**Programmable building kit: table helicopter**

**Who and why**
- Children from 8 years and school clubs who know brick kits and want a first step into programming.
- The lead build is a helicopter for the table. It does not fly.

**What it does**
- A graphical program sets the main rotor's speed, direction and running time over radio.
- It reacts to a hand or obstacle 50 to 120 mm away.
- The tail rotor turns, but the program need not drive it.
- The pieces can be taken apart and used in other builds.

**Targets**
- Length up to 280 mm and height up to 125 mm, with every moving part in any position.
- Main rotor sweep up to 180 mm.
- Mass up to 170 g.
- Rotor speed 150 to 250 rpm.
- A held blade pushes a finger with less than 1 N at its tip, and holding it does no damage.
- 2.5 hours of running at an average draw of 0.5 W. Energy is renewed without dismantling the build.
- No joint needs more than 25 N by hand. The toy can be lifted by its tail.

**Must fit**
- The common studless beam system: 8.0 mm grid, 4.8 mm pins, holes of 4.85 to 4.9 mm with counterbores 6.2 x 0.8 mm, beams 7.8 mm along the holes, cross axles 4.78 mm over arms 1.8 mm thick.
- Any wired supply is USB-C, 5 V.

**Safety and surroundings**
- Indoor use, dry.
- EN 71-1 and EN 62115. No energy source can be reached without a tool, and no cable hangs outside.

**Volume and maker**
- 50,000 kits a year.
- The maker is a moulder of small plastic parts with a hand assembly line.
- Fitting faces can be tuned to 0.02 mm. Nothing can be soldered inside a housing.

**Design reasoning**

The 8 mm grid settles most of the outside, so I count in steps from the lowest nose hole. Four cases load the toy: a child pressing joints together, a child holding a blade, someone lifting it by the tail, and an axle pushed hard into the drive.

**Rotor, tail and the box they must fit**

The mast stands at step 7 and the tail axle at step 27, 160 mm apart. Two eleven-hole beams make the blades. Each tip reaches 79.8 mm, so the sweep is 160 mm. Thirteen-hole blades would sweep 192 mm and break the 180 mm limit. With a blade pointing forward the toy is 253 mm long; with the blades crosswise it is 233 mm. It stands 112 mm high.

The blades lie side by side with 0.6 mm between them, so no axle can pass. The mast therefore ends in a 24-tooth gear below them. Four long pins on an 8 mm square clamp both blades between this gear and a second one. Two more such gears make the tail rotor, on an axle that turns in a round hole. A finger spins it. Driving it would take a shaft along the boom for a motion that the program doesn't need.

**A tail that can be a handle**

The drive block could be the post between deck and keel, but then a pull on the tail would go through its sockets. I let the block hang from two pins under the deck, with a third for the mast's guide, and close the frame around it: angle beams join deck and keel at the rear, and ties join the keel to the cabin sides. Each outer deck beam is pinned to the inner deck at steps 8 and 10, because one pin would be a hinge. Lifting 1.5 N at the tail gives about 0.22 N m there. Over pins 16 mm apart on two sides that is 0.22 / (2 x 0.016), or 7 N of shear a pin. That is under 1 MPa on a slotted pin of 4.8 mm with a 3.1 mm bore.

**Joints that hold and let go**

Plain friction pins depend wholly on a tight diameter. I use slotted acetal pins with 5.2 mm lips. Each leg bends 0.18 mm to pass the 4.85 mm hole, then the lip opens into the counterbore. The lips are ramped both ways, for an estimated 17 N on and 20 N off.

A cross hole tight all round would go from loose to immovable within a few hundredths. Mine clears the axle by 0.07 mm except at two flats, 4.70 mm apart, which must spring by 0.08 mm. In the beams, cross blocks and large gears a slit lets them spring. I expect 5 to 12 N to slide an axle. The arms carry the torque, not the flats.

**Energy in a block three steps high**

The block fills three steps between keel and deck: 71.9 x 23.9 x 23.8 mm without the knobs of its controls, with a step under its rear end. The build covers its top, bottom and rear, and leaves about 40 x 24 mm open on the far side. An AAA cell is 44.5 mm long and could not come out there, and it would need a door with a screw. I choose a fixed lithium pouch cell, 6 x 20 x 42 mm, 3.7 V and 0.4 Ah, charged through USB-C in that opening. It holds 1.48 Wh, or 3.0 hours at 0.5 W; I count on 2.5.

The cell lies on a tray at 16 mm, in a chamber 6.7 mm high that leaves it 0.7 mm to swell. Below the tray there are 13.8 mm down to the floor. An N20 motor is 15 mm long without its shaft, so it can't stand upright. On its flat it takes 10 mm.

**From 12,000 rpm to a blade a child may hold**

A worm would give the reduction in one stage, but it locks, and a child who turns a blade would work directly against its teeth. I take a bevel pair of 10 to 25 teeth and three spur stages of 11 to 31, which zigzag up two steel pins 8.4 mm apart. The ratio is 2.5 x (31/11)³ = 56, so the rotor runs free at 214 rpm.

The motor gives 2 mN m an ampere. At 0.2 A, with 0.62 efficiency over four meshes, the output is 0.002 x 0.2 x 56 x 0.62 = 0.014 N m. The motor then runs at three quarters of its free speed, which puts the rotor at about 160 rpm. The rotor itself needs far less: 0.13 N of weight at 0.3 friction on a foot of 1.8 mm radius is 0.07 mN m.

The controller ends each pulse at 0.6 A, so a held blade meets 0.041 N m, or 0.51 N at the tip. After half a second of stall the motor is switched off. There is no clutch, so the teeth take the limited stall. Even without gear losses that is 0.067 / 0.0062 = 11 N on an output tooth 3.3 mm wide, or 11 / (3.3 x 0.4 x 0.3) = 28 MPa at its root; moist nylon yields at about 40. The spur teeth have a 25 degree pressure angle and round roots. Acetal and nylon gears alternate, so that unlike plastics mesh; only the end faces stacked on one pin run like on like, in grease.

The current limit depends on firmware, with only a resettable fuse behind it. If the firmware hung, a stalled motor could go on heating under the cell. So the board needs a watchdog chip, which isn't in the model yet, to expect a pulse from the routine that checks for a stall. If none comes for 1.6 s, or 2.5 s at the most, it must restart the controller, and resistors, also still to be added, must hold the motor's bridge off until the motor is started anew. Even fully on at 4.2 V, a stalled motor draws 1.1 A and takes up 4.2 x 1.1 x 2.5 = 12 J in that time, which warms its 4.9 g by about 5 °C.

The output hub turns in the roof and on the front gear pin. A push on the mast goes down through the gears on that pin to its boss, and ribs lead it to the screw towers. A pull is stopped by a collar under the tray.

**One open wall for eye and hand**

Power switch, mode button, USB socket, two lights and the infrared pair all face the open side. The emitter sits on the board and the receiver under it in a black hood, so the board itself separates them. The price is that the toy sees only to that side.

Motor and cell come with their leads on. Keyed plugs of two and three poles finish them, so nothing is soldered in the housing. The motor leads loop under the board, which gives enough slack to plug it in beside the seat.

**Thirty-two moulds**

The kit holds 115 plastic pieces outside the drive block, nearly 6 million a year, so everything plastic is injection moulded. Structure is ABS; pins, axles and large gears are acetal. Moulding asks for draft, 0.55 degrees, and even walls. Beam holes are cored from both faces and are narrowest in the middle. Pockets between them leave a 1.2 mm web and side walls of about 1 mm. The thinnest place is the rim between a counterbore and a pocket, about 0.5 mm.

**Putting it together**

At the factory, gear pins, bevel wheel, motor and gears go into the seat from above, then hood, board and tray. The body is lowered over them and four screws go in from below. The child builds from the centre plane outward, slides the block in from the front, closes the cabin sides, and fits the mast and blades last. To replace a cell, the block comes out of the build and the four screws come out of the block.

**Check against the brief**

- Length 253 mm of 280, height 112 mm of 125, sweep 160 mm of 180: met.
- Mass: the pieces add up to about 130 g and I allow 150 g; to be weighed.
- Speed: by calculation 214 rpm free and about 160 at 0.014 N m. The latter is only 7% above the lower limit, before the motor's own spread, so it isn't shown. The controller must lengthen its pulses under load, and slow and fast motors have to be measured.
- Held blade: 0.51 N steady, or 0.84 N if the gears lost nothing, so under 1 N is met by calculation while the current limit works. Fully on at 1.1 A the motor could push up to 1.5 N, so the limit must also work with the firmware halted. The first knock of a spinning blade, and that holding it does no damage, are to be tested.
- 2.5 hours at 0.5 W: to be tested. Charging in the built toy: a plug of 12.35 x 6.5 mm passes the opening, met.
- Joint force under 25 N: estimated at 20 N for a single pin, to be tested. Missed where a piece is pressed square onto several pins: the upper hub gear on its four needs 4 x 17 = 68 N, and the upper beam of a cabin side, on five pins and an axle, up to 5 x 17 + 12 = 97 N, so they have to be worked on pin by pin. Before release the pins need lips and ribs soft enough that each such piece can be rocked on and off with under 25 N; that, and whether they still hold in play, has to be tested. The model's pins still have the stiffer lips and ribs. Lifting by the tail: to be tested.
- Sensing at 50 to 120 mm: I aim at 30 to 150 mm, to one side only; to be tested.
- Program control of speed, direction and time: the board provides for it; firmware to be written and tested.
- Grid 8 mm, pins 4.8, holes 4.85 to 4.9, counterbores 6.2 x 0.8, beams 7.8, axles 4.78 x 1.8, and USB-C at 5 V: met. Pieces for other builds: all keep the grid, but only this build is worked out.
- Cell behind screws, no outside cable: met. EN 71-1 and EN 62115: to be tested. Indoor, dry use asks for no seals.
- No soldering in the housing: met.

Before release the watchdog is to be added, and tested with the firmware halted and a blade held. It can't catch firmware that runs on but misses a stall. Behind that there is only the fuse, so switching off in a stall has to be tested at every speed that a program can set.

Weak spots still open: a blade wrenched fast by hand loads the teeth beyond the motor's own torque; unless they are shown to survive it, the drive needs a slipping clutch. Without an encoder, speed drifts with load until the firmware makes up for it.



design.py (build123d, millimetres) builds the pieces and their assembly, and ends with product, the parts list, where each made piece names the folder of its shop programs. Part 1 of 2:

FILE: design.py
"""Table helicopter built from a programmable kit of studless beams, with its drive block."""
import math

from build123d import *


# ---- Faces that mate with the common studless brick system (LEGO Technic sizes); its moulds are tuned to 0.02
PITCH = 8
HOLE = 4.85  # pin hole at its waist; the draft opens it to 4.9
CBORE, CBORE_DEEP = 6.2, 0.8  # its counterbore, on both faces
BEAM_T, BEAM_W = 7.8, 7.4  # beam section, along the holes and across them
AXLE, AXLE_ARM = 4.78, 1.8  # cross axle, over its arms and through one
CROSS_PLAY = 0.07  # a cross hole clears the axle by this much, over the arms and across each
GRIP = 0.08  # but for two flats on opposite arms, which spring apart by this much: 5 to 12 N to slide
END_PLAY = 0.15  # pins and axles end this far short of the grid

# ---- Beams, connectors and pins
DRAFT = 0.55
EDGE = 0.2  # rounding of a beam's edges
LEAD_IN = 0.3
RELIEF, BEAM_RELIEF, GEAR_RELIEF = 1.0, 4.2, 6.5  # slit that makes a cross hole springy: its width, and its reach in a beam and a gear
WEB = 1.2  # between the two pockets that core out a beam from hole to hole
POCKET_W, POCKET_BOSS, POCKET_R = 5.2, 7.25, 0.35
BENT_SLOT = 6.6  # between the end centres of the slot in a bent beam's slant
TUBE = 7.2  # sleeve and nose connector
FLUTE, FLUTE_DEEP = 2.0, 0.6
BUSH_WAIST, BUSH_FLANGE = 6.8, 1.2
PIN, PIN_BORE = 4.8, 3.1
PIN_FLOOR = 1.2  # of an axle pin's bore
COLLAR, COLLAR_H = 6.0, 0.8  # the collar's height on each side of the seam
COLLAR_FLAT = 2.55  # from the axis: the gate's stub stands on this flat, clear of the counterbore
LIP, LIP_R, LIP_H = 5.2, 2, 0.85  # crescent lips
LIP_RISE, LIP_RAMP = 0.25, 0.35  # ramped 29 degrees in and 36 out: with the ribs about 17 N on, 20 N off
RIB, RIB_W = 4.9, 0.7  # friction ribs
SLIT, SLIT_DEEP = 1.1, 6.2  # a leg bends 0.18, at 1.5 % of strain
GEAR_TEETH, GEAR_MODULE, GEAR_D = 24, 1, 25.6
GEAR_W, GEAR_RIM, GEAR_WEB, GEAR_BOSS, GEAR_HUB = 3.8, 18, 1.4, 7.3, 9.4
GEAR_HOLES = [(x * PITCH / 2, y * PITCH / 2) for x in (-1, 1) for y in (-1, 1)]

# ---- Drive block: x and y from the output axis, z from the grid plane under it
FRONT, STEP_X, REAR, HALF = -11.95, 51.95, 59.95, 11.95
BOTTOM, STEP_Z, TOP = 0.1, 8.1, 23.9
WALL, PLATE, CORNER = 1.0, 1.1, 0.8
STEP_R, HEEL_R = 1.5, 1.0  # the step's inner and outer corner
PARTING_Z = STEP_Z + HEEL_R  # the body's widest line
FIT = 0.1  # between mouldings that lie one in the other
FLOOR_Z = BOTTOM + PLATE  # top of the motor seat's plate
TRAY_TOP = TOP - BEAM_T - FIT  # the tray is the floor of the pin sockets and of the cell chamber
TRAY_Z = TRAY_TOP - WALL
ROOF_Z = TOP - 1.2
LEDGE = 0.4  # of the cell chamber's walls, over the tray's edge
SOCKETS = [(-PITCH, 0), (0, -PITCH), (0, PITCH)]  # pin holes round the output
SOCKET_BOSS, SOCKET_Z, LIP_ROOM = 7.5, TOP - BEAM_T + CBORE_DEEP, 5.5  # a pin's lips catch at SOCKET_Z
SOCKET_WAIST = TOP - BEAM_T / 2
PROP, PROP_R = 2.2, 9.2  # a post under the floor of each socket, and its distance from the output
HUB, HUB_BORE, HUB_BOSS, HUB_COLLAR = 7.0, 7.2, 10, 8.4  # output bearing

# Gear train, 56 to 1
MODULE, PINION_TEETH, WHEEL_TEETH, BACKLASH = 0.4, 11, 31, 0.05
PRESSURE, SHIFT, ADDENDUM = 25, 0.2, 0.95  # a broad, round root, for a blade that is forced against the motor
BEVEL_MODULE, BEVEL_PINION_TEETH, BEVEL_WHEEL_TEETH, BEVEL_SHIFT = 0.5, 10, 25, 0.3
BEVEL_TOE, BEVEL_HEEL = 4.4, 6.0  # ends of the pinion's teeth, from the cones' apex
BEVEL_LAND, BEVEL_HUB = 0.8, 3  # behind the pinion's teeth: their straight run, and the hub's diameter
BEVEL_CROWN = 5.6  # the pinion's outside, which passes under the third gear's teeth
BEVEL_D, BEVEL_BACK = 12.7, 1.8  # the wheel's outside, and its underside
CENTRES, TRAIN_ANGLE = MODULE * (PINION_TEETH + WHEEL_TEETH) / 2, -27
LAY = (CENTRES * math.cos(math.radians(TRAIN_ANGLE)), CENTRES * math.sin(math.radians(TRAIN_ANGLE)))  # the rear gear pin
SPUR_RATIO, BEVEL_RATIO = WHEEL_TEETH / PINION_TEETH, BEVEL_WHEEL_TEETH / BEVEL_PINION_TEETH
GEAR_PIN, GEAR_BORE, PIN_BOSS = 1.5, 1.6, 3.4
KNURL, KNURL_L = 1.58, 1.6  # on the foot of each gear pin
PIN_FOOT, FRONT_PIN_L, REAR_PIN_L = 1.0, 14, 18
FLOAT, END_FLOAT = 0.05, 0.2  # under each gear, and over the top one on a pin
BEVEL_Z = (3.0, 7.2)  # bevel wheel: thrust face, top of its pinion
SECOND_Z = (5.0, 6.9, 11.25)  # second gear: underside, top of wheel, top of pinion
SHROUD = 5.5  # its pinion is solid up to the wheel that it drives
THIRD_Z = (9.55, 11.1, TRAY_Z - END_FLOAT)  # third gear: underside of wheel, top of wheel, top of pinion
OUTPUT_Z = (11.4, 14.7)  # output gear: its wheel

# Wells that keep the stubs of the gears' gates below their running faces
WELL, WELL_DEEP, WELL_DRAFT = 1.8, 0.6, 15
SECOND_WELL, THIRD_WELL, OUTPUT_WELL = 3.4, 1.3, HUB_COLLAR / 2  # from the gears' axes

# Motor, size N20
MOTOR_D, MOTOR_FLATS, MOTOR_L = 12, 10, 15
MOTOR_BOSS, MOTOR_TAIL, MOTOR_SHAFT, SHAFT_FLAT, SHAFT_L = 4, 5, 1, 0.2, 4.6
MOTOR_X, MOTOR_Z = 16.4, FLOOR_Z + MOTOR_FLATS / 2  # its front face and its axis
SHAFT_STEP = MOTOR_X - LAY[0] - BEVEL_HEEL - 2 * BEVEL_LAND  # the flat ends here and takes the pinion's thrust
TIGHT = 0.012  # of the pinion on the shaft; the flat carries the torque
TAG_Y, TAG_L = 3.5, 2.5
MOTOR_RPM = 12000

# Lithium pouch cell 602040 with its protection board
CELL_T, CELL_W, CELL_L = 6, 20, 42  # the chamber leaves it 0.7 to swell
CELL_X, CELL_HEAD, CELL_HEAD_T = 10.3, 4, 4.5  # its front end; length and thickness of the taped end that the leads leave
CELL_LEAD_Y, FENCE_L, FENCE_H = -5.5, 6, 2.5

# Screws, 2 mm for plastics, each with two diameters of thread in its boss
SCREW_L, REAR_SCREW_L, TIP_ROOM = 8, 12, 0.6
PILOT, CLEAR, HEAD_ROOM, HEAD_DEEP, SCREW_BOSS = 1.6, 2.2, 4.2, 1.6, 4.2
CUP = HEAD_ROOM + 2 * WALL
TOWERS = [(-7.3, -7.3), (-7.3, 7.3), (7.3, 7.3)]
REAR_SCREW, REAR_SCREW_Z = (55.5, 0), STEP_Z + HEAD_DEEP

# Board and what stands on it
BOARD_Z, BOARD_T = 10.6, 0.8
BOARD_TOP = BOARD_Z + BOARD_T
BOARD_X, BOARD_HALF, BOARD_LEG_Y = (13, 32.8, 58.4), 10.5, 1.2  # tip of the leg, front edge, rear edge
PEG, PEG_AT = 1.5, (15, 8.6)
POST, POSTS = 1.8, [(34, -9.4), (48.5, -9.4), (53, 7.4)]
TRAY_POSTS = [(15, 5), (31.4, 7.9)]
CELL_PLUG_AT, MOTOR_PLUG_AT, PLUG_Z = (39, -2.6), (19.5, 5), 1.5  # mouths of the two JST SH sockets, over and under the board
WIRE, PLUG_PITCH = 0.7, 1
SLACK_X = (36, 40)  # the motor leads turn back behind these: 40 long, so that the board is plugged in beside the seat

# Controls, in the far wall, where the build leaves 40 x 24 open
POWER_AT, MODE_AT, LIGHTS_X = (43, 8.7), (28, 9.1), (20.8, 24)
LEVER_W, LEVER_H, LEVER_L, LEVER_TRAVEL, LEVER_Z = 2, 1.5, 3, 2, 1.75
POWER_PINS, MODE_PINS, SWITCH_HOLE = (-2.5, 0, 2.5), (-1.6, 1.6), 0.9
STEM, STEM_L, STEM_TRAVEL, STEM_Z = 2, 3, 0.25, 1.65
LIGHT = 1.4  # window of a light
PANEL_X, PANEL_Y, SEAM_Z = 19, 10.65, BOARD_TOP + STEM_Z  # the motor seat forms this wall from here back, up to the controls' axes
USB_AT, USB_L, USB_SHELL = (52.9, 8.3), 6.8, 0.3
USB_W, USB_H = 8.94, 3.16  # USB Type-C receptacle; a plug of 12.35 x 6.5 passes beside the rear angle beam
USB_LEGS, USB_SLOT = [(x, y) for x in (-4.32, 4.32) for y in (-3, 0.8)], (1.2, 0.6)
EYE_X, EYE, EYE_Z = 35, 1.8, (BOARD_Z - 1.6, BOARD_TOP + 0.5)  # infrared receiver under the board, emitter on it
HOOD_W, HOOD_Y, HOOD_Z = 9.2, (4.6, 10.6), 6.3
SNOUT_W, SNOUT_TOP = 6, 13.9

UP = (Align.CENTER, Align.CENTER, Align.MIN)


# ---- Sketches that several pieces share
def cross(play=0):
    """Section of a cross axle, or with play of the room round it."""
    span, arm, root = AXLE + play, AXLE_ARM + play, 0.4
    with BuildSketch() as section:
        Rectangle(span + 1, arm)
        Rectangle(arm, span + 1)
        Circle(span / 2, mode=Mode.INTERSECT)
        fillet([v for v in section.vertices() if math.hypot(v.X, v.Y) < arm], root)
    return section.sketch


def cross_hole(deep, chamfered=True):
    """A cross hole from its waist at z = 0 to its chamfered mouth. Only the flats at the ends of its y arms touch the axle."""
    with BuildSketch() as section:
        add(cross(CROSS_PLAY))
        Rectangle(PITCH, AXLE - GRIP, mode=Mode.INTERSECT)
    with BuildPart() as hole:
        extrude(section.sketch, deep, taper=-DRAFT)
        if chamfered:
            extrude(Pos(0, 0, deep - LEAD_IN) * section.sketch, LEAD_IN, taper=-45)
    return hole.part


def relief(start, end):
    """The slit along x that lets the two sides of a cross hole spring."""
    with BuildSketch() as slit:
        with Locations(((start + end) / 2, 0)):
            SlotOverall(end - start, RELIEF)
    return slit.sketch


def pocket():
    """The waisted pocket between two holes of a beam."""
    with BuildSketch() as waist:
        Rectangle(PITCH - 2, POCKET_W)
        with GridLocations(PITCH, 0, 2, 1):
            Circle(POCKET_BOSS / 2, mode=Mode.SUBTRACT)
        fillet(waist.vertices(), POCKET_R)
    return waist.sketch


def flank(module, teeth, shift, tip=None, backlash=BACKLASH, pressure=20):
    """Radius and half angle of an involute tooth: root, foot of the involute, middle, tip."""
    pressure, pitch = math.radians(pressure), module * teeth / 2
    base, root = pitch * math.cos(pressure), pitch - module * (1.25 - shift)
    tip, foot = tip or pitch + module * (1 + shift), max(base, root + 0.25 * module)
    thick = module * (math.pi / 2 + 2 * shift * math.tan(pressure)) - backlash

    def half(r):
        roll = math.acos(min(base / r, 1))
        return thick / (2 * pitch) + math.tan(pressure) - pressure - math.tan(roll) + roll

    return [(root, half(foot)), *[(r, half(r)) for r in (foot, 0.6 * foot + 0.4 * tip, tip)]]


def toothed(side, teeth, phase=0, round_root=False):
    """A wheel's outline from one side of a tooth, as flank() gives it."""
    rise, fall = ([(r * math.cos(a), way * r * math.sin(a)) for r, a in side] for way in (-1, 1))
    with BuildLine() as tooth:
        ThreePointArc(*rise[1:])
        Line(rise[3], fall[3])
        ThreePointArc(*fall[:0:-1])
        root, foot = (Vector(point).rotate(Axis.Z, 360 / teeth) for point in rise[:2])
        if round_root:
            ThreePointArc(fall[1], Vector(side[0][0], 0).rotate(Axis.Z, 180 / teeth), foot)
        else:
            Polyline(fall[1], fall[0], root, foot)
    with BuildSketch() as wheel:
        make_face([edge.rotate(Axis.Z, phase + 360 * k / teeth) for k in range(teeth) for edge in tooth.edges()])
    return wheel.sketch


def spur(teeth, z):
    """Teeth of the block's train at height z, one of them along the line of centres."""
    shift = SHIFT if teeth == PINION_TEETH else -SHIFT
    side = flank(MODULE, teeth, shift, MODULE * (teeth / 2 + shift + ADDENDUM), pressure=PRESSURE)
    return Pos(0, 0, z) * toothed(side, teeth, TRAIN_ANGLE, round_root=True)


def bevel_flank(teeth, mate, shift):
    """One side of a straight bevel tooth at its back cone: radius, half angle, and distance from the apex along the axis."""
    cone = math.atan2(teeth, mate)
    virtual = teeth / math.cos(cone)
    return [(r * math.cos(cone), a / math.cos(cone), BEVEL_MODULE * mate / 2 - (r - BEVEL_MODULE * virtual / 2) * math.sin(cone))
            for r, a in flank(BEVEL_MODULE, virtual, shift, backlash=1.5 * BACKLASH)]


def d_cut(tight=0):
    """Section of the motor shaft's end, its flat toward +x."""
    with BuildSketch() as section:
        Circle((MOTOR_SHAFT - tight) / 2)
        with Locations(((MOTOR_SHAFT - tight) / 2 - SHAFT_FLAT, 0)):
            Rectangle(1, MOTOR_SHAFT, align=(Align.MIN, Align.CENTER), mode=Mode.SUBTRACT)
    return section.sketch


def oblong(x0, x1, half, z, corner=0):
    """A rectangle from x0 to x1, centred on y, at height z."""
    with BuildSketch(Plane.XY.offset(z)) as outline:
        with Locations(((x0 + x1) / 2, 0)):
            RectangleRounded(x1 - x0, 2 * half, corner) if corner else Rectangle(x1 - x0, 2 * half)
    return outline.sketch


def mouth(places, d, z, way=1):
    """Cones that give holes their lead-in at height z; way is the holes' direction along z."""
    with BuildPart() as cones:
        extrude(discs(places, d + 2 * LEAD_IN, z), way * 1.5 * LEAD_IN, taper=45)
    return cones.part


def gate_well(x, z):
    """The well for a gear's gate, in an underside at height z."""
    with BuildPart() as well:
        extrude(discs([(x, 0)], WELL, z), WELL_DEEP, taper=WELL_DRAFT)
    return well.part


def discs(places, d, z):
    """Circles at height z, for bosses and their holes."""
    with BuildSketch(Plane.XY.offset(z)) as circles:
        with Locations(*places):
            Circle(d / 2)
    return circles.sketch


# ---- Beams: the first hole at the origin, holes along z
def beam(corners, cross_ends=()):
    """A beam through corners given in grid steps. A slanted run has a slot in place of holes."""
    corners = [Vector(*c) * PITCH for c in corners]
    holes, pockets, slots = corners[:1], [], []
    for a, b in zip(corners, corners[1:]):
        way, length = (b - a).normalized(), (b - a).length
        along = lambda s: Location(a + way * s, math.degrees(math.atan2(way.Y, way.X)))
        if way.X and way.Y:
            slots.append(along(length / 2))
            pockets += [along(PITCH / 2), along(length - PITCH / 2)]
            holes.append(b)
        else:
            steps = range(1, round(length / PITCH) + 1)
            pockets += [along(PITCH * (k - 0.5)) for k in steps]
            holes += [a + way * PITCH * k for k in steps]
    inward = {0: corners[1] - corners[0], -1: corners[-2] - corners[-1]}
    crossed = [Location(Plane(holes[k], x_dir=inward[k], z_dir=(0, 0, 1))) for k in cross_ends]
    holes = [h for h in holes if h not in [place.position for place in crossed]]
    with BuildPart() as part:
        with BuildSketch():
            with BuildLine():
                Polyline(*corners)
                offset(amount=BEAM_W / 2)
            make_face()
        extrude(amount=BEAM_T / 2, taper=DRAFT)
        fillet(part.edges().group_by(Axis.Z)[-1], EDGE)
        with BuildSketch(Plane.XY.offset(WEB / 2)):
            with Locations(*pockets):
                add(pocket())
        extrude(amount=BEAM_T / 2, taper=-DRAFT, mode=Mode.SUBTRACT)
        for width, z in ((HOLE, 0), (CBORE, BEAM_T / 2 - CBORE_DEEP)):
            extrude(discs(holes, width, z), BEAM_T, taper=-DRAFT, mode=Mode.SUBTRACT)
            for place in slots:
                with BuildSketch(place * Pos(0, 0, z)):
                    SlotCenterToCenter(BENT_SLOT, width)
                extrude(amount=BEAM_T, taper=-DRAFT, mode=Mode.SUBTRACT)
        for place in crossed:
            add(place * cross_hole(BEAM_T / 2), mode=Mode.SUBTRACT)
            extrude(place * relief(0, BEAM_RELIEF), BEAM_T / 2, taper=-DRAFT, mode=Mode.SUBTRACT)
        mirror(about=Plane.XY)
    return part.part


def make_beam_15():
    return beam([(0, 0), (14, 0)])


def make_beam_13():
    return beam([(0, 0), (12, 0)])


def make_beam_11():
    return beam([(0, 0), (10, 0)])


def make_beam_9():
    return beam([(0, 0), (8, 0)])


def make_beam_7():
    return beam([(0, 0), (6, 0)])


def make_beam_5():
    return beam([(0, 0), (4, 0)])


def make_beam_3():
    return beam([(0, 0), (2, 0)])


def make_beam_2():
    return beam([(0, 0), (1, 0)], cross_ends=[0])


def make_bent_beam():
    return beam([(0, 0), (6, 0), (8, 2), (8, 4)], cross_ends=[0, -1])


def make_large_angle():
    return beam([(0, 0), (4, 0), (4, 2)])


def make_small_angle():
    return beam([(0, 0), (3, 0), (3, 1)], cross_ends=[0])


def make_tail_upright():
    return beam([(0, 0), (3, 0), (3, 1)])  # the top hole is round, so that the tail rotor turns


# ---- Connectors
def cross_block_eye():
    """The cross block's cross hole with its slit, along y."""
    eye = Plane.XZ.shift_origin((2 * PITCH, 0, 0))
    with BuildPart() as hole:
        add(eye * cross_hole(BEAM_T / 2))
        extrude(eye * relief(-BEAM_RELIEF, 0), BEAM_T / 2, taper=-DRAFT)
        mirror(about=Plane.XZ)
    return hole.part


def make_cross_block():
    """Two pin holes along z, and a cross hole along y one step further on."""
    holes, eye = [(0, 0), (PITCH, 0)], Plane.XZ.shift_origin((2 * PITCH, 0, 0))
    with BuildPart() as part:
        with BuildSketch():
            Circle(BEAM_W / 2)
            Rectangle(2 * PITCH, BEAM_W, align=(Align.MIN, Align.CENTER))
        extrude(amount=BEAM_T / 2, taper=DRAFT)
        extrude(oblong(1.5 * PITCH, 3 * PITCH, BEAM_T / 2, 0), BEAM_T / 2, taper=DRAFT)
        with BuildSketch(eye):  # the end is round about the cross hole
            Rectangle(4 * PITCH, 2 * PITCH)
            Circle(BEAM_W / 2, mode=Mode.SUBTRACT)
            Rectangle(PITCH / 2, BEAM_W, align=(Align.MAX, Align.CENTER), mode=Mode.SUBTRACT)
            with Locations((-PITCH / 2, 0)):
                Rectangle(2 * PITCH, 3 * PITCH, align=(Align.MAX, Align.CENTER), mode=Mode.SUBTRACT)
        extrude(amount=BEAM_T, both=True, mode=Mode.SUBTRACT)
        extrude(Pos(PITCH / 2, 0, WEB / 2) * pocket(), BEAM_T / 2, taper=-DRAFT, mode=Mode.SUBTRACT)
        for width, z in ((HOLE, 0), (CBORE, BEAM_T / 2 - CBORE_DEEP)):
            extrude(discs(holes, width, z), BEAM_T, taper=-DRAFT, mode=Mode.SUBTRACT)
        mirror(about=Plane.XY)
        add(cross_block_eye(), mode=Mode.SUBTRACT)
    return part.part


def make_sleeve():
    """Joins two axles end to end; four flutes lie between the arms of its cross hole."""
    with BuildPart() as sleeve:
        with BuildSketch():
            Circle(TUBE / 2)
            with PolarLocations(TUBE / 2 + FLUTE / 2 - FLUTE_DEEP, 4, 45):
                Circle(FLUTE / 2, mode=Mode.SUBTRACT)
        extrude(amount=PITCH - FIT, taper=DRAFT)
        add(cross_hole(PITCH - FIT), mode=Mode.SUBTRACT)
        mirror(about=Plane.XY)
    return sleeve.part


def make_nose_connector():
    """An axle socket at each end, and a pin hole along x through the middle."""
    with BuildPart() as connector:
        Cylinder(TUBE / 2 - 0.1, 1.5 * PITCH - FIT, align=UP)
        chamfer(connector.edges().sort_by(Axis.Z)[-1], EDGE)
        add(Pos(0, 0, PITCH / 2) * cross_hole(PITCH - FIT), mode=Mode.SUBTRACT)
        mirror(about=Plane.XY)
        with BuildSketch(Plane.YZ):
            Circle(BEAM_T / 2)
        extrude(amount=BEAM_T / 2, both=True, taper=DRAFT)
        for face in (Plane.YZ, Plane.ZY):
            for width, z in ((HOLE, 0), (CBORE, BEAM_T / 2 - CBORE_DEEP)):
                extrude(face * discs([(0, 0)], width, z), BEAM_T, taper=-DRAFT, mode=Mode.SUBTRACT)
    return connector.part


def make_bush():
    with BuildPart() as bush:
        Cylinder(BUSH_WAIST / 2, BEAM_T / 2, align=UP)
        extrude(discs([(0, 0)], BEAM_W, BEAM_T / 2 - BUSH_FLANGE), BUSH_FLANGE)
        fillet(bush.edges().sort_by(Axis.Z)[-1], EDGE)
        add(cross_hole(BEAM_T / 2), mode=Mode.SUBTRACT)
        mirror(about=Plane.XY)
    return bush.part


def make_gear_24():
    with BuildPart() as gear:
        extrude(toothed(flank(GEAR_MODULE, GEAR_TEETH, 0, GEAR_D / 2, 0.2), GEAR_TEETH), GEAR_W / 2)
        extrude(discs([(0, 0)], GEAR_RIM, GEAR_WEB / 2), GEAR_W, mode=Mode.SUBTRACT)
        extrude(discs([(0, 0)], GEAR_HUB, 0), BEAM_T / 2 - CBORE_DEEP, taper=DRAFT)
        extrude(discs(GEAR_HOLES, GEAR_BOSS, 0), BEAM_T / 2, taper=DRAFT)
        extrude(discs(GEAR_HOLES, HOLE, 0), BEAM_T, taper=-DRAFT, mode=Mode.SUBTRACT)
        extrude(discs(GEAR_HOLES, CBORE, BEAM_T / 2 - CBORE_DEEP), BEAM_T, mode=Mode.SUBTRACT)
        add(cross_hole(BEAM_T / 2, chamfered=False), mode=Mode.SUBTRACT)  # the four bosses lead the axle in
        extrude(relief(-GEAR_RELIEF, GEAR_RELIEF), BEAM_T / 2, taper=-DRAFT, mode=Mode.SUBTRACT)
        mirror(about=Plane.XY)
    return gear.part


# ---- Axles and pins: along z, a pin's collar at the origin
def axle_end(length):
    """Half an axle, from z = 0 to its chamfered tip."""
    with BuildPart() as end:
        Cylinder(AXLE / 2 + 0.01, length - END_PLAY, align=UP)
        chamfer(end.edges().sort_by(Axis.Z)[-1], 0.4)
        extrude(cross(), length, mode=Mode.INTERSECT)
    return end.part


def axle(steps):
    with BuildPart() as part:
        add(axle_end(steps * PITCH / 2))
        mirror(about=Plane.XY)
    return part.part


def make_axle_6():
    return axle(6)


def make_axle_3():
    return axle(3)


def make_axle_2():
    return axle(2)


def pin_end(layers, floor=0):
    """The end of a pin that passes so many beams: collar, ribbed shank, and two legs whose lips snap into a counterbore."""
    tip = layers * PITCH - END_PLAY
    with BuildPart() as end:
        Cylinder(COLLAR / 2, COLLAR_H, align=UP)
        with Locations((COLLAR_FLAT, 0)):
            Box(COLLAR, COLLAR, COLLAR_H, align=(Align.MIN, Align.CENTER, Align.MIN), mode=Mode.SUBTRACT)
        Cylinder(PIN / 2, tip, align=UP)
        lip_axis = Axis((LIP / 2 - LIP_R, 0, 0), (0, 0, 1))
        with BuildSketch(Plane.XZ):
            with Locations((lip_axis.position.X, tip - LIP_H)):
                Polygon((0, 0), (LIP_R - LIP_RISE, 0), (LIP_R, LIP_RAMP), (LIP_R, LIP_RAMP + 0.05), (LIP_R - LIP_RISE, LIP_H), (0, LIP_H), align=None)
        lip = revolve(axis=lip_axis)
        mirror(lip, Plane.YZ)
        for layer in range(layers):
            with BuildSketch(Plane.XY.offset(layer * PITCH + 1.5)):
                with PolarLocations(RIB / 2 - RIB_W / 2, 4, 45):
                    Circle(RIB_W / 2)
            extrude(amount=PITCH - 3)
        extrude(discs([(0, 0)], PIN_BORE, tip), floor - tip, taper=DRAFT, mode=Mode.SUBTRACT)
        with BuildSketch(Plane.XZ):
            with Locations((0, tip)):
                SlotOverall(2 * SLIT_DEEP, SLIT, rotation=90)
            for layer in range(layers - 1):
                with Locations((0, (layer + 0.55) * PITCH)):
                    SlotOverall(SLIT_DEEP, SLIT, rotation=90)
        extrude(amount=COLLAR, both=True, mode=Mode.SUBTRACT)
    return end.part


def make_pin():
    with BuildPart() as pin:
        add(pin_end(1))
        mirror(about=Plane.XY)
    return pin.part


def make_long_pin():
    """Two layers toward +z, one toward -z."""
    with BuildPart() as pin:
        add(pin_end(1))
        mirror(about=Plane.XY, mode=Mode.REPLACE)
        add(pin_end(2))
    return pin.part


def make_axle_pin():
    """The pin toward +z, the axle toward -z."""
    with BuildPart() as pin:
        add(axle_end(PITCH))
        mirror(about=Plane.XY, mode=Mode.REPLACE)
        add(pin_end(1, PIN_FLOOR))
    return pin.part


# ---- Drive block: its mouldings, in the block's own frame
def step_outline():
    """What the step takes from the block's rear, seen from the side."""
    lean = math.tan(math.radians(DRAFT))
    with BuildSketch(Plane.XZ) as step:
        Polygon((STEP_X - STEP_Z * lean, 0), (REAR + 2, 0), (REAR + 2, TOP), (REAR + FIT, TOP), (REAR + FIT, STEP_Z), (STEP_X, STEP_Z), align=None)
        corners = step.vertices().group_by(Axis.Y)[1].sort_by(Axis.X)
        fillet(corners[0], STEP_R)
        fillet(step.vertices().sort_by_distance(corners[1])[0], HEEL_R)
    return step.sketch


def control_openings():
    """For the power lever, the mode button, the charging socket and the sensor's snout. The seam runs through them all."""
    with BuildPart() as openings:
        with BuildSketch(Plane.XZ.offset(-BOARD_HALF)):
            with Locations((POWER_AT[0], BOARD_TOP + LEVER_Z)):
                RectangleRounded(LEVER_W + LEVER_TRAVEL + 0.6, LEVER_H + 0.6, 0.4)
            with Locations((MODE_AT[0], SEAM_Z)):
                Circle(STEM / 2 + 0.3)
            with Locations((USB_AT[0], SEAM_Z)):
                SlotOverall(USB_W + 0.4, USB_H + 0.5)
        extrude(amount=-3 * WALL)
        with BuildSketch(Plane.XY.offset(SEAM_Z)) as snout:
            with Locations((EYE_X, HALF)):
                Rectangle(SNOUT_W + 3 * FIT, 3 * WALL)
        extrude(snout.sketch, SNOUT_TOP + FIT - SEAM_Z, taper=DRAFT)
        extrude(snout.sketch, HOOD_Z - SEAM_Z, taper=DRAFT)
    return openings.part


def panel_notch():
    """What the body's far wall leaves to the motor seat."""
    with BuildPart() as notch:
        with BuildSketch(Plane.XY.offset(SEAM_Z + FIT / 2)):
            with Locations((PANEL_X, PANEL_Y)):
                Rectangle(REAR - PLATE - PANEL_X, 3 * WALL, align=Align.MIN)
        extrude(amount=-SEAM_Z - FIT, taper=-DRAFT)
        add(control_openings())
    return notch.part


def make_block_body():
    """A shell that is lowered over the finished works."""
    inner, lean = HALF - WALL, math.tan(math.radians(DRAFT))
    with BuildPart() as body:
        extrude(oblong(FRONT, REAR, HALF, PARTING_Z, CORNER), TOP - PARTING_Z, taper=DRAFT)
        fillet(body.edges().group_by(Axis.Z)[-1], EDGE)
        extrude(oblong(FRONT, REAR, HALF, PARTING_Z, CORNER), BOTTOM - PARTING_Z, taper=DRAFT)
        extrude(step_outline(), HALF + 1, both=True, mode=Mode.SUBTRACT)
        # room for the works, open below; over the tray, the bosses' room and the narrower cell chamber
        extrude(oblong(FRONT + WALL, REAR - PLATE, inner, BOTTOM, 0.3), TRAY_TOP - BOTTOM, taper=DRAFT, mode=Mode.SUBTRACT)
        drawn_in = (TRAY_TOP - BOTTOM) * lean
        extrude(oblong(FRONT + WALL + drawn_in, CELL_X + 1, inner - drawn_in, TRAY_TOP, 0.3 - drawn_in), ROOF_Z - TRAY_TOP, taper=DRAFT, mode=Mode.SUBTRACT)
        extrude(oblong(CELL_X, REAR - PLATE - drawn_in - LEDGE, inner - drawn_in - LEDGE, TRAY_TOP, 0.3), ROOF_Z - TRAY_TOP, taper=DRAFT, mode=Mode.SUBTRACT)
        add(panel_notch(), mode=Mode.SUBTRACT)
        # bosses from the roof down to the tray: output bearing, pin sockets, gear pin, screws
        with BuildSketch(Plane.XY.offset(TRAY_TOP)):
            Circle(HUB_BOSS / 2)
            with Locations(*SOCKETS):
                Circle(SOCKET_BOSS / 2)
            with PolarLocations(PITCH / 2, 3, 90, 270):
                Rectangle(PITCH / 2, 3)
            with Locations(LAY):
                Circle(PIN_BOSS / 2)
            with Locations(*TOWERS, REAR_SCREW):
                Circle(SCREW_BOSS / 2)
            with Locations(REAR_SCREW):
                Rectangle(REAR - PLATE - REAR_SCREW[0], 3, align=(Align.MIN, Align.CENTER))
        extrude(amount=ROOF_Z - TRAY_TOP, taper=-DRAFT)
        # holes
        for way in (-1, 1):
            extrude(discs(SOCKETS, HOLE, SOCKET_WAIST), way * BEAM_T / 2, taper=-DRAFT, mode=Mode.SUBTRACT)
        extrude(discs(SOCKETS, CBORE, TOP - CBORE_DEEP), CBORE_DEEP, taper=-DRAFT, mode=Mode.SUBTRACT)
        extrude(discs(SOCKETS, LIP_ROOM, TRAY_TOP), SOCKET_Z - TRAY_TOP, taper=DRAFT, mode=Mode.SUBTRACT)
        extrude(discs([(0, 0)], HUB_BORE, TRAY_TOP), TOP - TRAY_TOP, taper=DRAFT, mode=Mode.SUBTRACT)
        extrude(discs([LAY], GEAR_BORE, TRAY_TOP), PIN_FOOT + REAR_PIN_L + END_FLOAT - TRAY_TOP, taper=DRAFT, mode=Mode.SUBTRACT)
        add(mouth([LAY], GEAR_BORE, TRAY_TOP), mode=Mode.SUBTRACT)
        for places, tip in ((TOWERS, TRAY_Z - PLATE + SCREW_L), ([REAR_SCREW], REAR_SCREW_Z + REAR_SCREW_L)):
            extrude(discs(places, PILOT, TRAY_TOP), tip + TIP_ROOM - TRAY_TOP, taper=DRAFT, mode=Mode.SUBTRACT)
    return body.part


def make_motor_seat():
    """The block's floor, step and control wall: it carries motor, gear pins, board and tray."""
    half, rear = HALF - WALL - FIT, REAR - PLATE - FIT
    nose, tail = MOTOR_X - PLATE / 2 - FIT, MOTOR_X + MOTOR_L + PLATE / 2 + FLOAT  # the forks; the bevel's thrust seats the motor on the rear one
    with BuildPart() as seat:
        extrude(oblong(-half, STEP_X, half, BOTTOM, 0.4), PLATE)
        extrude(oblong(STEP_X - PLATE, rear, half, BOTTOM, 0.4), STEP_Z + WALL - BOTTOM, taper=DRAFT)
        # control wall, with the windows of the two lights, and the ribs that carry the sensor's hood
        with BuildSketch(Plane.XY.offset(BOTTOM)):
            with Locations((PANEL_X, PANEL_Y)):
                Rectangle(rear - PANEL_X, HALF - FIT - PANEL_Y, align=Align.MIN)
        extrude(amount=SEAM_Z - FIT / 2 - BOTTOM, taper=DRAFT)
        add(control_openings(), mode=Mode.SUBTRACT)
        with BuildSketch(Plane.XZ.offset(-BOARD_HALF)):
            with Locations(*[(x, SEAM_Z) for x in LIGHTS_X]):
                SlotCenterToCenter(2 * (STEM_Z - 0.3), LIGHT, rotation=90)
        extrude(amount=-3 * WALL, mode=Mode.SUBTRACT)
        with BuildSketch(Plane.XY.offset(HOOD_Z)):
            with Locations(*[(EYE_X + side * (HOOD_W - PLATE - 2 * FIT) / 2, PANEL_Y + WALL / 2) for side in (-1, 1)]):
                Rectangle(PLATE, 4.5, align=(Align.CENTER, Align.MAX))
        extrude(amount=FLOOR_Z - HOOD_Z, taper=-DRAFT)
        # posts under the board, its peg, and the rear screw's cup
        extrude(discs(POSTS, POST, BOARD_Z), FLOOR_Z - BOARD_Z, taper=-DRAFT)
        extrude(discs([PEG_AT], PEG + 0.8, BOARD_Z), FLOOR_Z - BOARD_Z, taper=-DRAFT)
        extrude(discs([PEG_AT], PEG, BOARD_Z), BOARD_T + 0.5)
        chamfer(seat.edges().filter_by(GeomType.CIRCLE).filter_by(lambda e: e.arc_center == Vector(*PEG_AT, BOARD_TOP + 0.5)), LEAD_IN)
        extrude(discs([REAR_SCREW], CUP, BOARD_Z), STEP_Z - BOARD_Z, taper=-DRAFT)
        extrude(step_outline(), HALF + 1, both=True, mode=Mode.SUBTRACT)
        # hollow towers that sink the screws' heads, and the posts under the pin sockets
        extrude(discs(TOWERS, CUP, TRAY_Z), FLOOR_Z - TRAY_Z, taper=-DRAFT)
        extrude(discs([(x * PROP_R / PITCH, y * PROP_R / PITCH) for x, y in SOCKETS], PROP, TRAY_Z), FLOOR_Z - TRAY_Z, taper=-DRAFT)
        # ribs that lead the push on an axle from the front gear pin's boss to the towers
        with BuildSketch(Plane.XY.offset(SECOND_Z[0] - 0.4)):
            for x, y in TOWERS:
                Rectangle(math.hypot(x, y), WALL, math.degrees(math.atan2(y, x)), align=(Align.MIN, Align.CENTER))
            Circle(PIN_BOSS / 2 - 0.2)
        extrude(amount=FLOOR_Z - SECOND_Z[0] + 0.4, taper=-DRAFT)
        for places, head in ((TOWERS, TRAY_Z - PLATE), ([REAR_SCREW], REAR_SCREW_Z)):
            extrude(discs(places, HEAD_ROOM, head), -head, taper=-DRAFT, mode=Mode.SUBTRACT)
            extrude(discs(places, CLEAR, head), PLATE, mode=Mode.SUBTRACT)
        # bosses of the gear pins
        for place, top in (((0, 0), SECOND_Z[0] - FLOAT), (LAY, BEVEL_Z[0] - FLOAT)):
            extrude(discs([place], PIN_BOSS, top), FLOOR_Z - top, taper=-DRAFT)
            extrude(discs([place], GEAR_PIN, top), PIN_FOOT - top, mode=Mode.SUBTRACT)
            add(mouth([place], GEAR_PIN, top, -1), mode=Mode.SUBTRACT)
        # cradle: a fork for each of the motor's bosses, and a rib along each side
        with BuildSketch(Plane.XY.offset(FLOOR_Z)):
            with Locations((nose, LAY[1]), (tail, LAY[1])):
                Rectangle(PLATE, MOTOR_FLATS - 1)
            with Locations(*[(MOTOR_X + MOTOR_L / 2, LAY[1] + side * (MOTOR_D + PLATE) / 2) for side in (-1, 1)]):
                Rectangle(MOTOR_L - 3, PLATE)
        extrude(amount=MOTOR_Z - FLOOR_Z + 1, taper=DRAFT)
        for x, boss in ((nose, MOTOR_BOSS), (tail, MOTOR_TAIL)):
            with BuildSketch(Plane.YZ.offset(x)):
                with Locations((LAY[1], MOTOR_Z + boss / 2)):
                    SlotCenterToCenter(boss, boss + FIT, rotation=90)
            extrude(amount=WALL, both=True, mode=Mode.SUBTRACT)
        with Locations((tail, LAY[1], MOTOR_Z - 1)):  # room for the motor's tags
            Box(2 * WALL, MOTOR_FLATS, MOTOR_FLATS, align=UP, mode=Mode.SUBTRACT)
    return seat.part


def make_cell_tray():
    """Lies on the towers: it shuts the pin sockets off from the gears, holds gears, motor and board down, and carries the cell."""
    half, rear = HALF - WALL - 2.5 * FIT, REAR - PLATE - 2.5 * FIT
    cell_rear = CELL_X + CELL_L
    with BuildPart() as tray:
        with BuildSketch(Plane.XY.offset(TRAY_Z)) as plate:
            Polygon((-half, -half), (cell_rear, -half), (cell_rear, CELL_LEAD_Y + 2.5), (rear, CELL_LEAD_Y + 2.5), (rear, half), (-half, half), align=None)
            fillet(plate.vertices(), 0.5)
        extrude(amount=WALL)
        with BuildSketch(Plane.XY.offset(TRAY_TOP)):  # fences at the cell's ends
            with Locations((CELL_X - FIT - PLATE / 2, (LAY[1] + TOWERS[-1][1]) / 2), (cell_rear + FIT + PLATE / 2, -CELL_LEAD_Y)):
                Rectangle(PLATE, FENCE_L)
        extrude(amount=FENCE_H, taper=DRAFT)
        # a flange along the near edge and two posts hold the board, two ribs the motor
        with BuildSketch(Plane.XY.offset(TRAY_Z)):
            with Locations((MOTOR_X, FIT - half)):
                Rectangle(cell_rear - 1 - MOTOR_X, PLATE, align=Align.MIN)
            with Locations(*TRAY_POSTS):
                Circle(POST / 2)
            with Locations(REAR_SCREW):
                Circle(SCREW_BOSS / 2)
        extrude(amount=BOARD_TOP - TRAY_Z, taper=DRAFT)
        with BuildSketch(Plane.XY.offset(TRAY_Z)):
            with Locations(*[(MOTOR_X + MOTOR_L / 2 + side * MOTOR_L / 3, WALL / 2 - half) for side in (-1, 1)]):
                Rectangle(PLATE, half - WALL, align=(Align.CENTER, Align.MIN))
        extrude(amount=FLOOR_Z + MOTOR_FLATS - TRAY_Z, taper=DRAFT)
        extrude(discs([*TOWERS, REAR_SCREW], CLEAR, TRAY_TOP), BOARD_Z - TRAY_TOP, taper=-DRAFT, mode=Mode.SUBTRACT)
        for place, d in (((0, 0), HUB_BORE + 2 * FIT), (LAY, GEAR_BORE + 4 * FIT)):
            extrude(discs([place], d, TRAY_Z), WALL, mode=Mode.SUBTRACT)
    return tray.part


def sensor_windows():
    """A slot before the infrared receiver, and a hole before the emitter."""
    with BuildSketch(Plane.XZ.offset(-HALF)) as windows:
        with Locations((EYE_X, EYE_Z[0])):
            SlotOverall(2 * EYE, EYE)
        with Locations((EYE_X, EYE_Z[1])):
            Circle(EYE / 2)
    return windows.sketch


def make_sensor_hood():
    """A black box round the infrared receiver, which the board closes: light reaches it only through the snout in the wall."""
    back, front = HOOD_Y
    with BuildPart() as hood:
        with BuildSketch(Plane.XY.offset(BOARD_Z)):
            with Locations((EYE_X, (back + front) / 2)):
                RectangleRounded(HOOD_W, front - back, 0.5)
        extrude(amount=HOOD_Z - BOARD_Z, taper=DRAFT)
        with BuildSketch(Plane.XY.offset(BOARD_Z)):
            with Locations((EYE_X, front - WALL / 2)):
                Rectangle(SNOUT_W, HALF - 1.5 * FIT - front + WALL / 2, align=(Align.CENTER, Align.MIN))
        extrude(amount=HOOD_Z - BOARD_Z, taper=DRAFT)
        with BuildSketch(Plane.XY.offset(BOARD_Z)):
            with Locations((EYE_X, front)):
                Rectangle(SNOUT_W, HALF - 1.5 * FIT - front, align=(Align.CENTER, Align.MIN))
        extrude(amount=SNOUT_TOP - BOARD_Z, taper=DRAFT)
        with BuildSketch(Plane.XY.offset(BOARD_Z)):
            with Locations((EYE_X, (back + front) / 2)):
                RectangleRounded(HOOD_W - 2 * WALL, front - back - 2 * WALL, 0.2)
        extrude(amount=HOOD_Z + WALL - BOARD_Z, taper=DRAFT, mode=Mode.SUBTRACT)
        extrude(sensor_windows(), HALF - front + 1.5 * WALL, mode=Mode.SUBTRACT)
    return hood.part


# ---- Drive block: its gears, about their own axes
def make_bevel_pinion():
    """The apex of its cone is the origin."""
    side = bevel_flank(BEVEL_PINION_TEETH, BEVEL_WHEEL_TEETH, BEVEL_SHIFT)
    toe, heel = (Pos(0, 0, z) * toothed([(r * z / far, a) for r, a, far in side], BEVEL_PINION_TEETH) for z in (BEVEL_TOE, BEVEL_HEEL))
    with BuildPart() as pinion:
        loft([toe, heel], ruled=True)
        extrude(heel, BEVEL_LAND)
        Cylinder(BEVEL_CROWN / 2, 2 * BEVEL_HEEL, align=UP, mode=Mode.INTERSECT)
        extrude(discs([(0, 0)], BEVEL_HUB, BEVEL_HEEL), 2 * BEVEL_LAND)
        extrude(d_cut(TIGHT), 2 * BEVEL_HEEL, mode=Mode.SUBTRACT)
    return pinion.part


def make_bevel_wheel():
    side = bevel_flank(BEVEL_WHEEL_TEETH, BEVEL_PINION_TEETH, -BEVEL_SHIFT)
    root = side[0][2] / side[0][0]  # fall of the root cone
    with BuildPart() as tooth:
        for x in (BEVEL_TOE + 0.15, BEVEL_D / 2 + 0.2):
            with BuildSketch(Plane.YZ.offset(x)):
                with BuildLine():
                    left, right = ([(way * x * math.tan(a), MOTOR_Z - x * far / (r * math.cos(a))) for r, a, far in side] for way in (-1, 1))
                    Polyline(left[1], (left[1][0], BEVEL_BACK + 0.5), (right[1][0], BEVEL_BACK + 0.5), right[1])
                    ThreePointArc(*right[1:])
                    Line(right[3], left[3])
                    ThreePointArc(*left[:0:-1])
                make_face()
        loft(ruled=True)
    with BuildPart() as wheel:
        with BuildSketch(Plane.XZ):
            Polygon((0, BEVEL_Z[0]), (PIN_BOSS / 2 + 0.3, BEVEL_Z[0]), (PIN_BOSS / 2 + 0.6, BEVEL_BACK), (BEVEL_D / 2 + 0.5, BEVEL_BACK),
                    (BEVEL_D / 2 + 0.5, MOTOR_Z - root * (BEVEL_D / 2 + 0.5)), (BEVEL_TOE, MOTOR_Z - root * BEVEL_TOE), (0, MOTOR_Z - root * BEVEL_TOE), align=None)
        revolve(axis=Axis.Z)
        with PolarLocations(0, BEVEL_WHEEL_TEETH, 180 / BEVEL_WHEEL_TEETH):
            add(tooth.part)
        Cylinder(BEVEL_D / 2, TOP, align=UP, mode=Mode.INTERSECT)
        extrude(spur(PINION_TEETH, BEVEL_Z[1]), BEVEL_Z[0] + 0.5 - BEVEL_Z[1])
        Cylinder(GEAR_BORE / 2, TOP, align=UP, mode=Mode.SUBTRACT)
        add(mouth([(0, 0)], GEAR_BORE, BEVEL_Z[0]), mode=Mode.SUBTRACT)
    return wheel.part


def make_second_gear():
    bottom, middle, top = SECOND_Z
    with BuildPart() as gear:
        extrude(spur(WHEEL_TEETH, bottom), middle - bottom)
        extrude(spur(PINION_TEETH, middle), top - middle)
        extrude(discs([(0, 0)], SHROUD, middle), THIRD_Z[0] - END_FLOAT - FIT - middle, taper=DRAFT)
        Cylinder(GEAR_BORE / 2, TOP, align=UP, mode=Mode.SUBTRACT)
        add(mouth([(0, 0)], GEAR_BORE, bottom), mode=Mode.SUBTRACT)
        add(gate_well(SECOND_WELL, bottom), mode=Mode.SUBTRACT)
    return gear.part


def make_third_gear():
    bottom, middle, top = THIRD_Z
    with BuildPart() as gear:
        extrude(discs([(0, 0)], PIN_BOSS, BEVEL_Z[1] + FLOAT), bottom - BEVEL_Z[1] - FLOAT, taper=-DRAFT)
        extrude(spur(WHEEL_TEETH, bottom), middle - bottom)
        extrude(spur(PINION_TEETH, middle), top - middle)
        Cylinder(GEAR_BORE / 2, TOP, align=UP, mode=Mode.SUBTRACT)
        add(mouth([(0, 0)], GEAR_BORE, BEVEL_Z[1] + FLOAT), mode=Mode.SUBTRACT)
        add(gate_well(THIRD_WELL, BEVEL_Z[1] + FLOAT), mode=Mode.SUBTRACT)
    return gear.part


def make_output_gear():
    """Its hub runs in the roof and takes a cross axle one step deep."""
    bottom, top = OUTPUT_Z
    foot, shoulder = SECOND_Z[2] + FLOAT, TRAY_Z - END_FLOAT
    socket_floor = 2 * PITCH + END_PLAY
    with BuildPart() as gear:
        extrude(spur(WHEEL_TEETH, bottom), top - bottom)
        extrude(discs([(0, 0)], HUB_COLLAR + 1, top), shoulder - top)
        extrude(discs([(0, 0)], HUB, shoulder), TOP - FIT - LEAD_IN - shoulder, taper=DRAFT)
        extrude(discs([(0, 0)], HUB - 0.2, TOP - FIT - LEAD_IN), LEAD_IN, taper=45)
        extrude(discs([(0, 0)], HUB_COLLAR, bottom), top - bottom - 1.2, taper=DRAFT, mode=Mode.SUBTRACT)
        extrude(discs([(0, 0)], PIN_BOSS + 0.2, foot), top - foot, taper=-DRAFT)
        extrude(discs([(0, 0)], GEAR_BORE, foot), PIN_FOOT + FRONT_PIN_L + END_FLOAT + FIT - foot, mode=Mode.SUBTRACT)
        add(mouth([(0, 0)], GEAR_BORE, foot), mode=Mode.SUBTRACT)
        add(gate_well(OUTPUT_WELL, bottom), mode=Mode.SUBTRACT)
        add(Pos(0, 0, socket_floor) * cross_hole(TOP - FIT - socket_floor), mode=Mode.SUBTRACT)
    return gear.part


# ---- Drive block: its board
def make_board():
    tip, front, rear = BOARD_X
    with BuildPart() as board:
        with BuildSketch() as outline:
            Polygon((front, -BOARD_HALF), (rear, -BOARD_HALF), (rear, BOARD_HALF), (tip, BOARD_HALF), (tip, BOARD_LEG_Y), (front, BOARD_LEG_Y), align=None)
            fillet(outline.vertices(), 0.8)
            with Locations(REAR_SCREW):
                Circle(CLEAR / 2, mode=Mode.SUBTRACT)
            with Locations(PEG_AT):
                Circle((PEG + FIT) / 2, mode=Mode.SUBTRACT)
            with Locations(*[(POWER_AT[0] + x, POWER_AT[1]) for x in POWER_PINS], *[(MODE_AT[0] + x, MODE_AT[1]) for x in MODE_PINS]):
                Circle(SWITCH_HOLE / 2, mode=Mode.SUBTRACT)
            with Locations(*[(USB_AT[0] + x, USB_AT[1] + y) for x, y in USB_LEGS]):
                SlotOverall(*USB_SLOT, rotation=90, mode=Mode.SUBTRACT)
        extrude(amount=BOARD_T)
    return board.part


# ---- Bought parts
def make_motor():
    """Front face on z = 0, shaft toward +z, flats facing x."""
    with BuildPart() as motor:
        with BuildSketch():
            Circle(MOTOR_D / 2)
            Rectangle(MOTOR_FLATS, MOTOR_D + 1, mode=Mode.INTERSECT)
        extrude(amount=-MOTOR_L)
        chamfer(motor.edges().group_by(Axis.Z)[-1], 0.3)
        Cylinder(MOTOR_BOSS / 2, 1, align=UP)
        extrude(discs([(0, 0)], MOTOR_TAIL, -MOTOR_L), -1)
        with Locations(*[(0, side * TAG_Y, -MOTOR_L - TAG_L) for side in (-1, 1)]):
            Box(1.4, 0.2, TAG_L, align=UP)
        extrude(discs([(0, 0)], MOTOR_SHAFT + 0.04, 1), -MOTOR_L, mode=Mode.SUBTRACT)
    return motor.part


def make_motor_shaft():
    with BuildPart() as shaft:
        extrude(d_cut(), SHAFT_L)
        chamfer(shaft.edges().group_by(Axis.Z)[-1], 0.15)
        extrude(discs([(0, 0)], MOTOR_SHAFT, SHAFT_STEP), 1.1 - MOTOR_L - SHAFT_STEP)
    return shaft.part


def make_capacitor():
    with BuildPart() as capacitor:
        Cylinder(1.1, 3.6)
        fillet(capacitor.edges().filter_by(GeomType.CIRCLE), 0.5)
        Cylinder(0.22, 2 * TAG_Y - 0.2)
    return capacitor.part


def make_cell():
    """Lying on z = 0, from its foot at x = 0 to the taped end that holds its protection board."""
    with BuildPart() as cell:
        Box(CELL_L - CELL_HEAD, CELL_W, CELL_T, align=(Align.MIN, Align.CENTER, Align.MIN))
        fillet(cell.edges().filter_by(Axis.X), 1.2)
        with Locations((CELL_L - CELL_HEAD, 0)):
            Box(CELL_HEAD, CELL_W - 3, CELL_HEAD_T, align=(Align.MIN, Align.CENTER, Align.MIN))
    return cell.part


def gear_pin(length):
    with BuildPart() as pin:
        Cylinder(GEAR_PIN / 2, length, align=UP)
        chamfer(pin.edges().filter_by(GeomType.CIRCLE), 0.15)
        with BuildSketch(Plane.XY.offset(0.2)):
            with PolarLocations(KNURL / 2 - 0.1, 12):
                Circle(0.1)
        extrude(amount=KNURL_L)
    return pin.part


def make_front_gear_pin():
    return gear_pin(FRONT_PIN_L)


def make_rear_gear_pin():
    return gear_pin(REAR_PIN_L)


def tapping_screw(length):
    with BuildPart() as screw:
        with BuildSketch(Plane.XZ):
            Polygon((0, -length), (0.2, -length), (1, 1.6 - length), (1, 0), (1.9, 0), (1.9, 0.95), (1.3, 1.65), (0, 1.65), align=None)
        revolve(axis=Axis.Z)
        with BuildSketch(Plane.XY.offset(0.7)):
            Rectangle(2, 0.45)
            Rectangle(0.45, 2)
        extrude(amount=1, mode=Mode.SUBTRACT)
    return screw.part


def make_screw():
    return tapping_screw(SCREW_L)


def make_rear_screw():
    return tapping_screw(REAR_SCREW_L)


def make_power_switch():
    """On the board at z = 0, the lever toward +x."""
    with BuildPart() as switch:
        Box(3.5, 8.5, 2 * LEVER_Z, align=UP)
        with Locations((1.75, 0, LEVER_Z)):
            Box(2, LEVER_W + LEVER_TRAVEL, LEVER_H + 0.1, mode=Mode.SUBTRACT)
        with Locations(*[(0, y, -2.2) for y in POWER_PINS]):
            Box(0.4, 0.6, 2.2, align=UP)
    return switch.part


def make_power_lever():
    with BuildPart() as lever:
        with Locations((0.8, -LEVER_TRAVEL / 2, LEVER_Z)):
            Box(LEVER_L + 0.95, LEVER_W, LEVER_H, align=(Align.MIN, Align.CENTER, Align.CENTER))
    return lever.part


def make_mode_switch():
    """On the board at z = 0, the stem toward +x."""
    with BuildPart() as switch:
        Box(2.6, 4.5, 2 * STEM_Z, align=UP)
        with Locations(Plane.YZ.offset(1.3)):
            with Locations((0, STEM_Z)):
                Hole(STEM / 2 + 0.05, 1 + STEM_TRAVEL)
        with Locations(*[(0, y, -2.2) for y in MODE_PINS]):
            Box(0.3, 0.6, 2.2, align=UP)
    return switch.part


def make_mode_button():
    with BuildPart() as button:
        with BuildSketch(Plane.YZ.offset(0.3)):
            with Locations((0, STEM_Z)):
                Circle(STEM / 2)
        extrude(amount=STEM_L + 1)
        fillet(button.edges().sort_by(Axis.X)[-1], 0.3)
    return button.part


def make_charging_socket():
    """On the board at z = 0, its mouth toward +y."""
    face = Plane.XZ.offset(-USB_L / 2).shift_origin((0, USB_L / 2, USB_H / 2))
    with BuildPart() as socket:
        with BuildSketch(face):
            RectangleRounded(USB_W, USB_H, 1.3)
        extrude(amount=USB_L)
        with BuildSketch(face):
            RectangleRounded(USB_W - 2 * USB_SHELL, USB_H - 2 * USB_SHELL, 1)
        extrude(amount=6.2, mode=Mode.SUBTRACT)
        with BuildSketch(face.offset(1.4)):  # the tongue
            Rectangle(6.7, 0.7)
        extrude(amount=5)
        with Locations(*[(x, y, -1) for x, y in USB_LEGS]):
            Box(USB_SHELL, 0.8, 1 + USB_H / 2, align=UP)
    return socket.part


def plug_nose(poles, play):
    """Section of a JST SH plug, with the key that lets it in one way up."""
    with BuildSketch(Plane.YZ) as nose:
        with Locations((0, PLUG_Z)):
            Rectangle(poles * PLUG_PITCH + 1 + play, 1.7 + play)
        with Locations((0, PLUG_Z + 0.85)):
            Rectangle(0.8 + play, 0.5 + play)
    return nose.sketch

def sh_socket(poles):
    """On the board at z = 0, its mouth at x = 0."""
    with BuildPart() as socket:
        Box(4.25, poles * PLUG_PITCH + 2, 2.95, align=(Align.MIN, Align.CENTER, Align.MIN))
        extrude(plug_nose(poles, -0.04), 3, mode=Mode.SUBTRACT)
    return socket.part


def sh_plug(poles):
    with BuildPart() as plug:
        with Locations((0, 0, PLUG_Z)):
            Box(2, poles * PLUG_PITCH + 2, 2.7, align=(Align.MAX, Align.CENTER, Align.CENTER))
        extrude(plug_nose(poles, 0), 2.9)
    return plug.part


def make_socket():
    return sh_socket(2)


def make_plug():
    return sh_plug(2)


def make_cell_socket():
    return sh_socket(3)


def make_cell_plug():
    return sh_plug(3)


# ---- The build, in grid steps from the lowest nose hole on the centre plane
SKID, KEEL, DECK = -3, 0, 4  # levels
MAST, HUB_LEVEL = 7, 8  # the mast's station, and the level of the lower hub gear
TAIL, TAIL_LEVEL = 27, 7
FRAME = 3  # layer of the cabin's sides
CROSS_MEMBERS = [(0, KEEL + 1), (3, DECK)]
SIDES = (-1, 1)  # near, far
AFT, FORE, RISE, FALL, FAR, NEAR = (1, 0, 0), (-1, 0, 0), (0, 0, 1), (0, 0, -1), (0, 1, 0), (0, -1, 0)


def grid(x, y, z):
    return Vector(x * PITCH, y * PITCH, (z - SKID) * PITCH + BEAM_W / 2)


def laid(x, y, z, along=AFT, bend=RISE):
    """A beam's place: its first hole, the way it runs, and the way it bends."""
    return Location(Plane(grid(x, y, z), x_dir=along, z_dir=Vector(along).cross(Vector(bend))))


def stuck(x, y, z, way):
    """The place of a pin, axle or gear, with its z toward way."""
    return Location(Plane(grid(x, y, z), x_dir=AFT, z_dir=way))


def pair(name, first=1):
    """The near and the far copy of a piece."""
    return {-1: f"{name}-{first}", 1: f"{name}-{first + 1}"}


BLOCK = grid(MAST, 0, KEEL + 0.5)


def block(x=0, y=0, z=0, way=RISE, x_dir=AFT):
    """A place in the drive block."""
    return Location(Plane(BLOCK + Vector(x, y, z), x_dir=x_dir, z_dir=way))


spine, keel, blades = "Beam 11-1", "Beam 11-2", pair("Beam 11", 3)
boom, skid, inner_skid, deck, inner_deck = (pair(f"Beam {n}") for n in (15, 13, 9, 7, 5))
nose_link, spacer, side_piece, mast_guide = pair("Beam 3"), pair("Beam 3", 3), pair("Beam 2"), "Beam 2-3"
upper, lower, rear_deck, tie = pair("Bent beam"), pair("Bent beam", 3), pair("Large angle"), pair("Black angle")
front_leg, rear_leg, post, cross_block = pair("Small angle"), pair("Small angle", 3), pair("Small angle", 5), pair("Cross block")
nose_sleeve, roof_sleeve, hub_gear, tail_gear = pair("Sleeve"), pair("Sleeve", 3), pair("Gear 24"), pair("Gear 24", 3)

# Pins on both sides: station, seam, level, inner piece, outer piece
PINS = {
    "skid front": (6, 2.5, SKID, inner_skid, skid),
    "skid rear": (12, 2.5, SKID, inner_skid, skid),
    "tie foot": (10, 1.5, KEEL, spacer, tie),
    "tie head": (9, 2.5, KEEL + 2, tie, lower),
    "nose": (2, 2.5, KEEL, nose_link, lower),
    "deck front": (4, 2.5, DECK, deck, upper),
    "deck rear": (10, 1.5, DECK, inner_deck, deck),
    "angle front": (11, 1.5, DECK, inner_deck, rear_deck),
    "angle corner": (15, 1.5, DECK, boom, rear_deck),
    "angle foot": (15, 1.5, DECK - 2, post, rear_deck),
    "deck middle": (8, 1.5, DECK, inner_deck, deck),  # with the rear deck pin it keeps the tail from swinging on the cabin
}
# Axle pins on both sides: station, seam, level, the piece that grips the axle, the one that takes the pin, 1 if the pin points outward
AXLE_PINS = {
    "front leg": (5, 1.5, SKID, front_leg, inner_skid, 1),
    "rear leg": (13, 1.5, SKID, rear_leg, inner_skid, 1),
    "nose": (CROSS_MEMBERS[0][0], 2.5, CROSS_MEMBERS[0][1], nose_sleeve, upper, 1),
    "roof": (CROSS_MEMBERS[1][0], 2.5, CROSS_MEMBERS[1][1], roof_sleeve, upper, 1),
    "side piece": (9, 3.5, DECK, lower, side_piece, 1),
}
# Long pins through the centre plane: station, level, middle piece, the pair beside it
CENTRE_PINS = [
    (4, KEEL, keel, front_leg), (5, KEEL, keel, front_leg), (9, KEEL, keel, spacer),
    (12, KEEL, keel, rear_leg), (13, KEEL, keel, rear_leg), (14, KEEL, keel, post),
    (9, DECK, spine, inner_deck), (12, DECK, spine, inner_deck),
    (17, DECK, spine, boom), (18, DECK, spine, boom), (TAIL - 1, DECK, "Tail upright-1", boom), (TAIL, DECK, "Tail upright-1", boom),
]
DECK_PINS = [(x, side) for side in SIDES for x in (MAST - 2, MAST - 1)]  # long pins through cross block, deck and upper frame


if __name__ == "__main__":
    beam_15, beam_13, beam_11, beam_9, beam_7 = make_beam_15(), make_beam_13(), make_beam_11(), make_beam_9(), make_beam_7()
    beam_5, beam_3, beam_2, bent_beam = make_beam_5(), make_beam_3(), make_beam_2(), make_bent_beam()
    large_angle, small_angle, crossing = make_large_angle(), make_small_angle(), make_cross_block()
    sleeve, bush, gear_24, axle_3, axle_2 = make_sleeve(), make_bush(), make_gear_24(), make_axle_3(), make_axle_2()
    pin, long_pin, axle_pin = make_pin(), make_long_pin(), make_axle_pin()
    screw = make_screw()
    on_motor = block(MOTOR_X, LAY[1], MOTOR_Z, FORE, FALL)
    on_power, on_mode = block(*POWER_AT, BOARD_TOP, RISE, FAR), block(*MODE_AT, BOARD_TOP, RISE, FAR)
    on_cell_plug, on_motor_plug = block(*CELL_PLUG_AT, BOARD_TOP, RISE, FORE), block(*MOTOR_PLUG_AT, BOARD_Z, FALL, FORE)
    assembly = Compound(children=[
        laid(MAST + 1, 0, DECK) * beam_11,  # Beam 11-1
        laid(4, 0, KEEL) * beam_11,  # Beam 11-2
        *[laid(MAST + s / 2, -s / 2, HUB_LEVEL + 1, (0, s, 0), (-s, 0, 0)) * beam_11 for s in SIDES],  # Beam 11
        *[laid(TAIL - 14, s, DECK) * beam_15 for s in SIDES],  # Beam 15
        *[laid(3, 3 * s, SKID) * beam_13 for s in SIDES],  # Beam 13
        *[laid(5, 2 * s, SKID) * beam_9 for s in SIDES],  # Beam 9
        *[laid(4, 2 * s, DECK) * beam_7 for s in SIDES],  # Beam 7
        *[laid(MAST + 1, s, DECK) * beam_5 for s in SIDES],  # Beam 5
        *[laid(x, y * s, KEEL) * beam_3 for x, y in ((0, 2), (8, 1)) for s in SIDES],  # Beam 3
        *[laid(8, (FRAME + 1) * s, DECK) * beam_2 for s in SIDES],  # Beam 2
        laid(MAST - 1, 0, DECK, AFT, FAR) * beam_2,  # Beam 2-3
        *[laid(8, FRAME * s, DECK, FORE, FALL) * bent_beam for s in SIDES],  # Bent beam
        *[laid(1, FRAME * s, KEEL) * bent_beam for s in SIDES],  # Bent beam
        *[laid(11, 2 * s, DECK, AFT, FALL) * large_angle for s in SIDES],  # Large angle
        *[laid(x, s, SKID, RISE, FORE) * small_angle for x in (5, 13) for s in SIDES],  # Small angle
        *[laid(15, s, DECK - 1, FALL, FORE) * small_angle for s in SIDES],  # Small angle
        *[laid(9, 2 * s, DECK - 1, FALL, AFT) * small_angle for s in SIDES],  # Black angle
        laid(TAIL, 0, TAIL_LEVEL, FALL, FORE) * make_tail_upright(),  # Tail upright-1
        *[laid(MAST - 2, s, DECK) * crossing for s in SIDES],  # Cross block
        *[stuck(x, 1.5 * s, z, FAR) * sleeve for x, z in CROSS_MEMBERS for s in SIDES],  # Sleeve
        *[stuck(x, 0, z, FAR) * bush for x, z in CROSS_MEMBERS],  # Bush
        stuck(0, 0, KEEL, FAR) * make_nose_connector(),  # Nose connector-1
        *[stuck(MAST, 0, z, RISE) * gear_24 for z in (HUB_LEVEL, HUB_LEVEL + 2)],  # Gear 24
        *[stuck(TAIL, s, TAIL_LEVEL, FAR) * gear_24 for s in SIDES],  # Gear 24
        stuck(MAST, 0, HUB_LEVEL - 2.5, RISE) * make_axle_6(),  # Axle 6-1
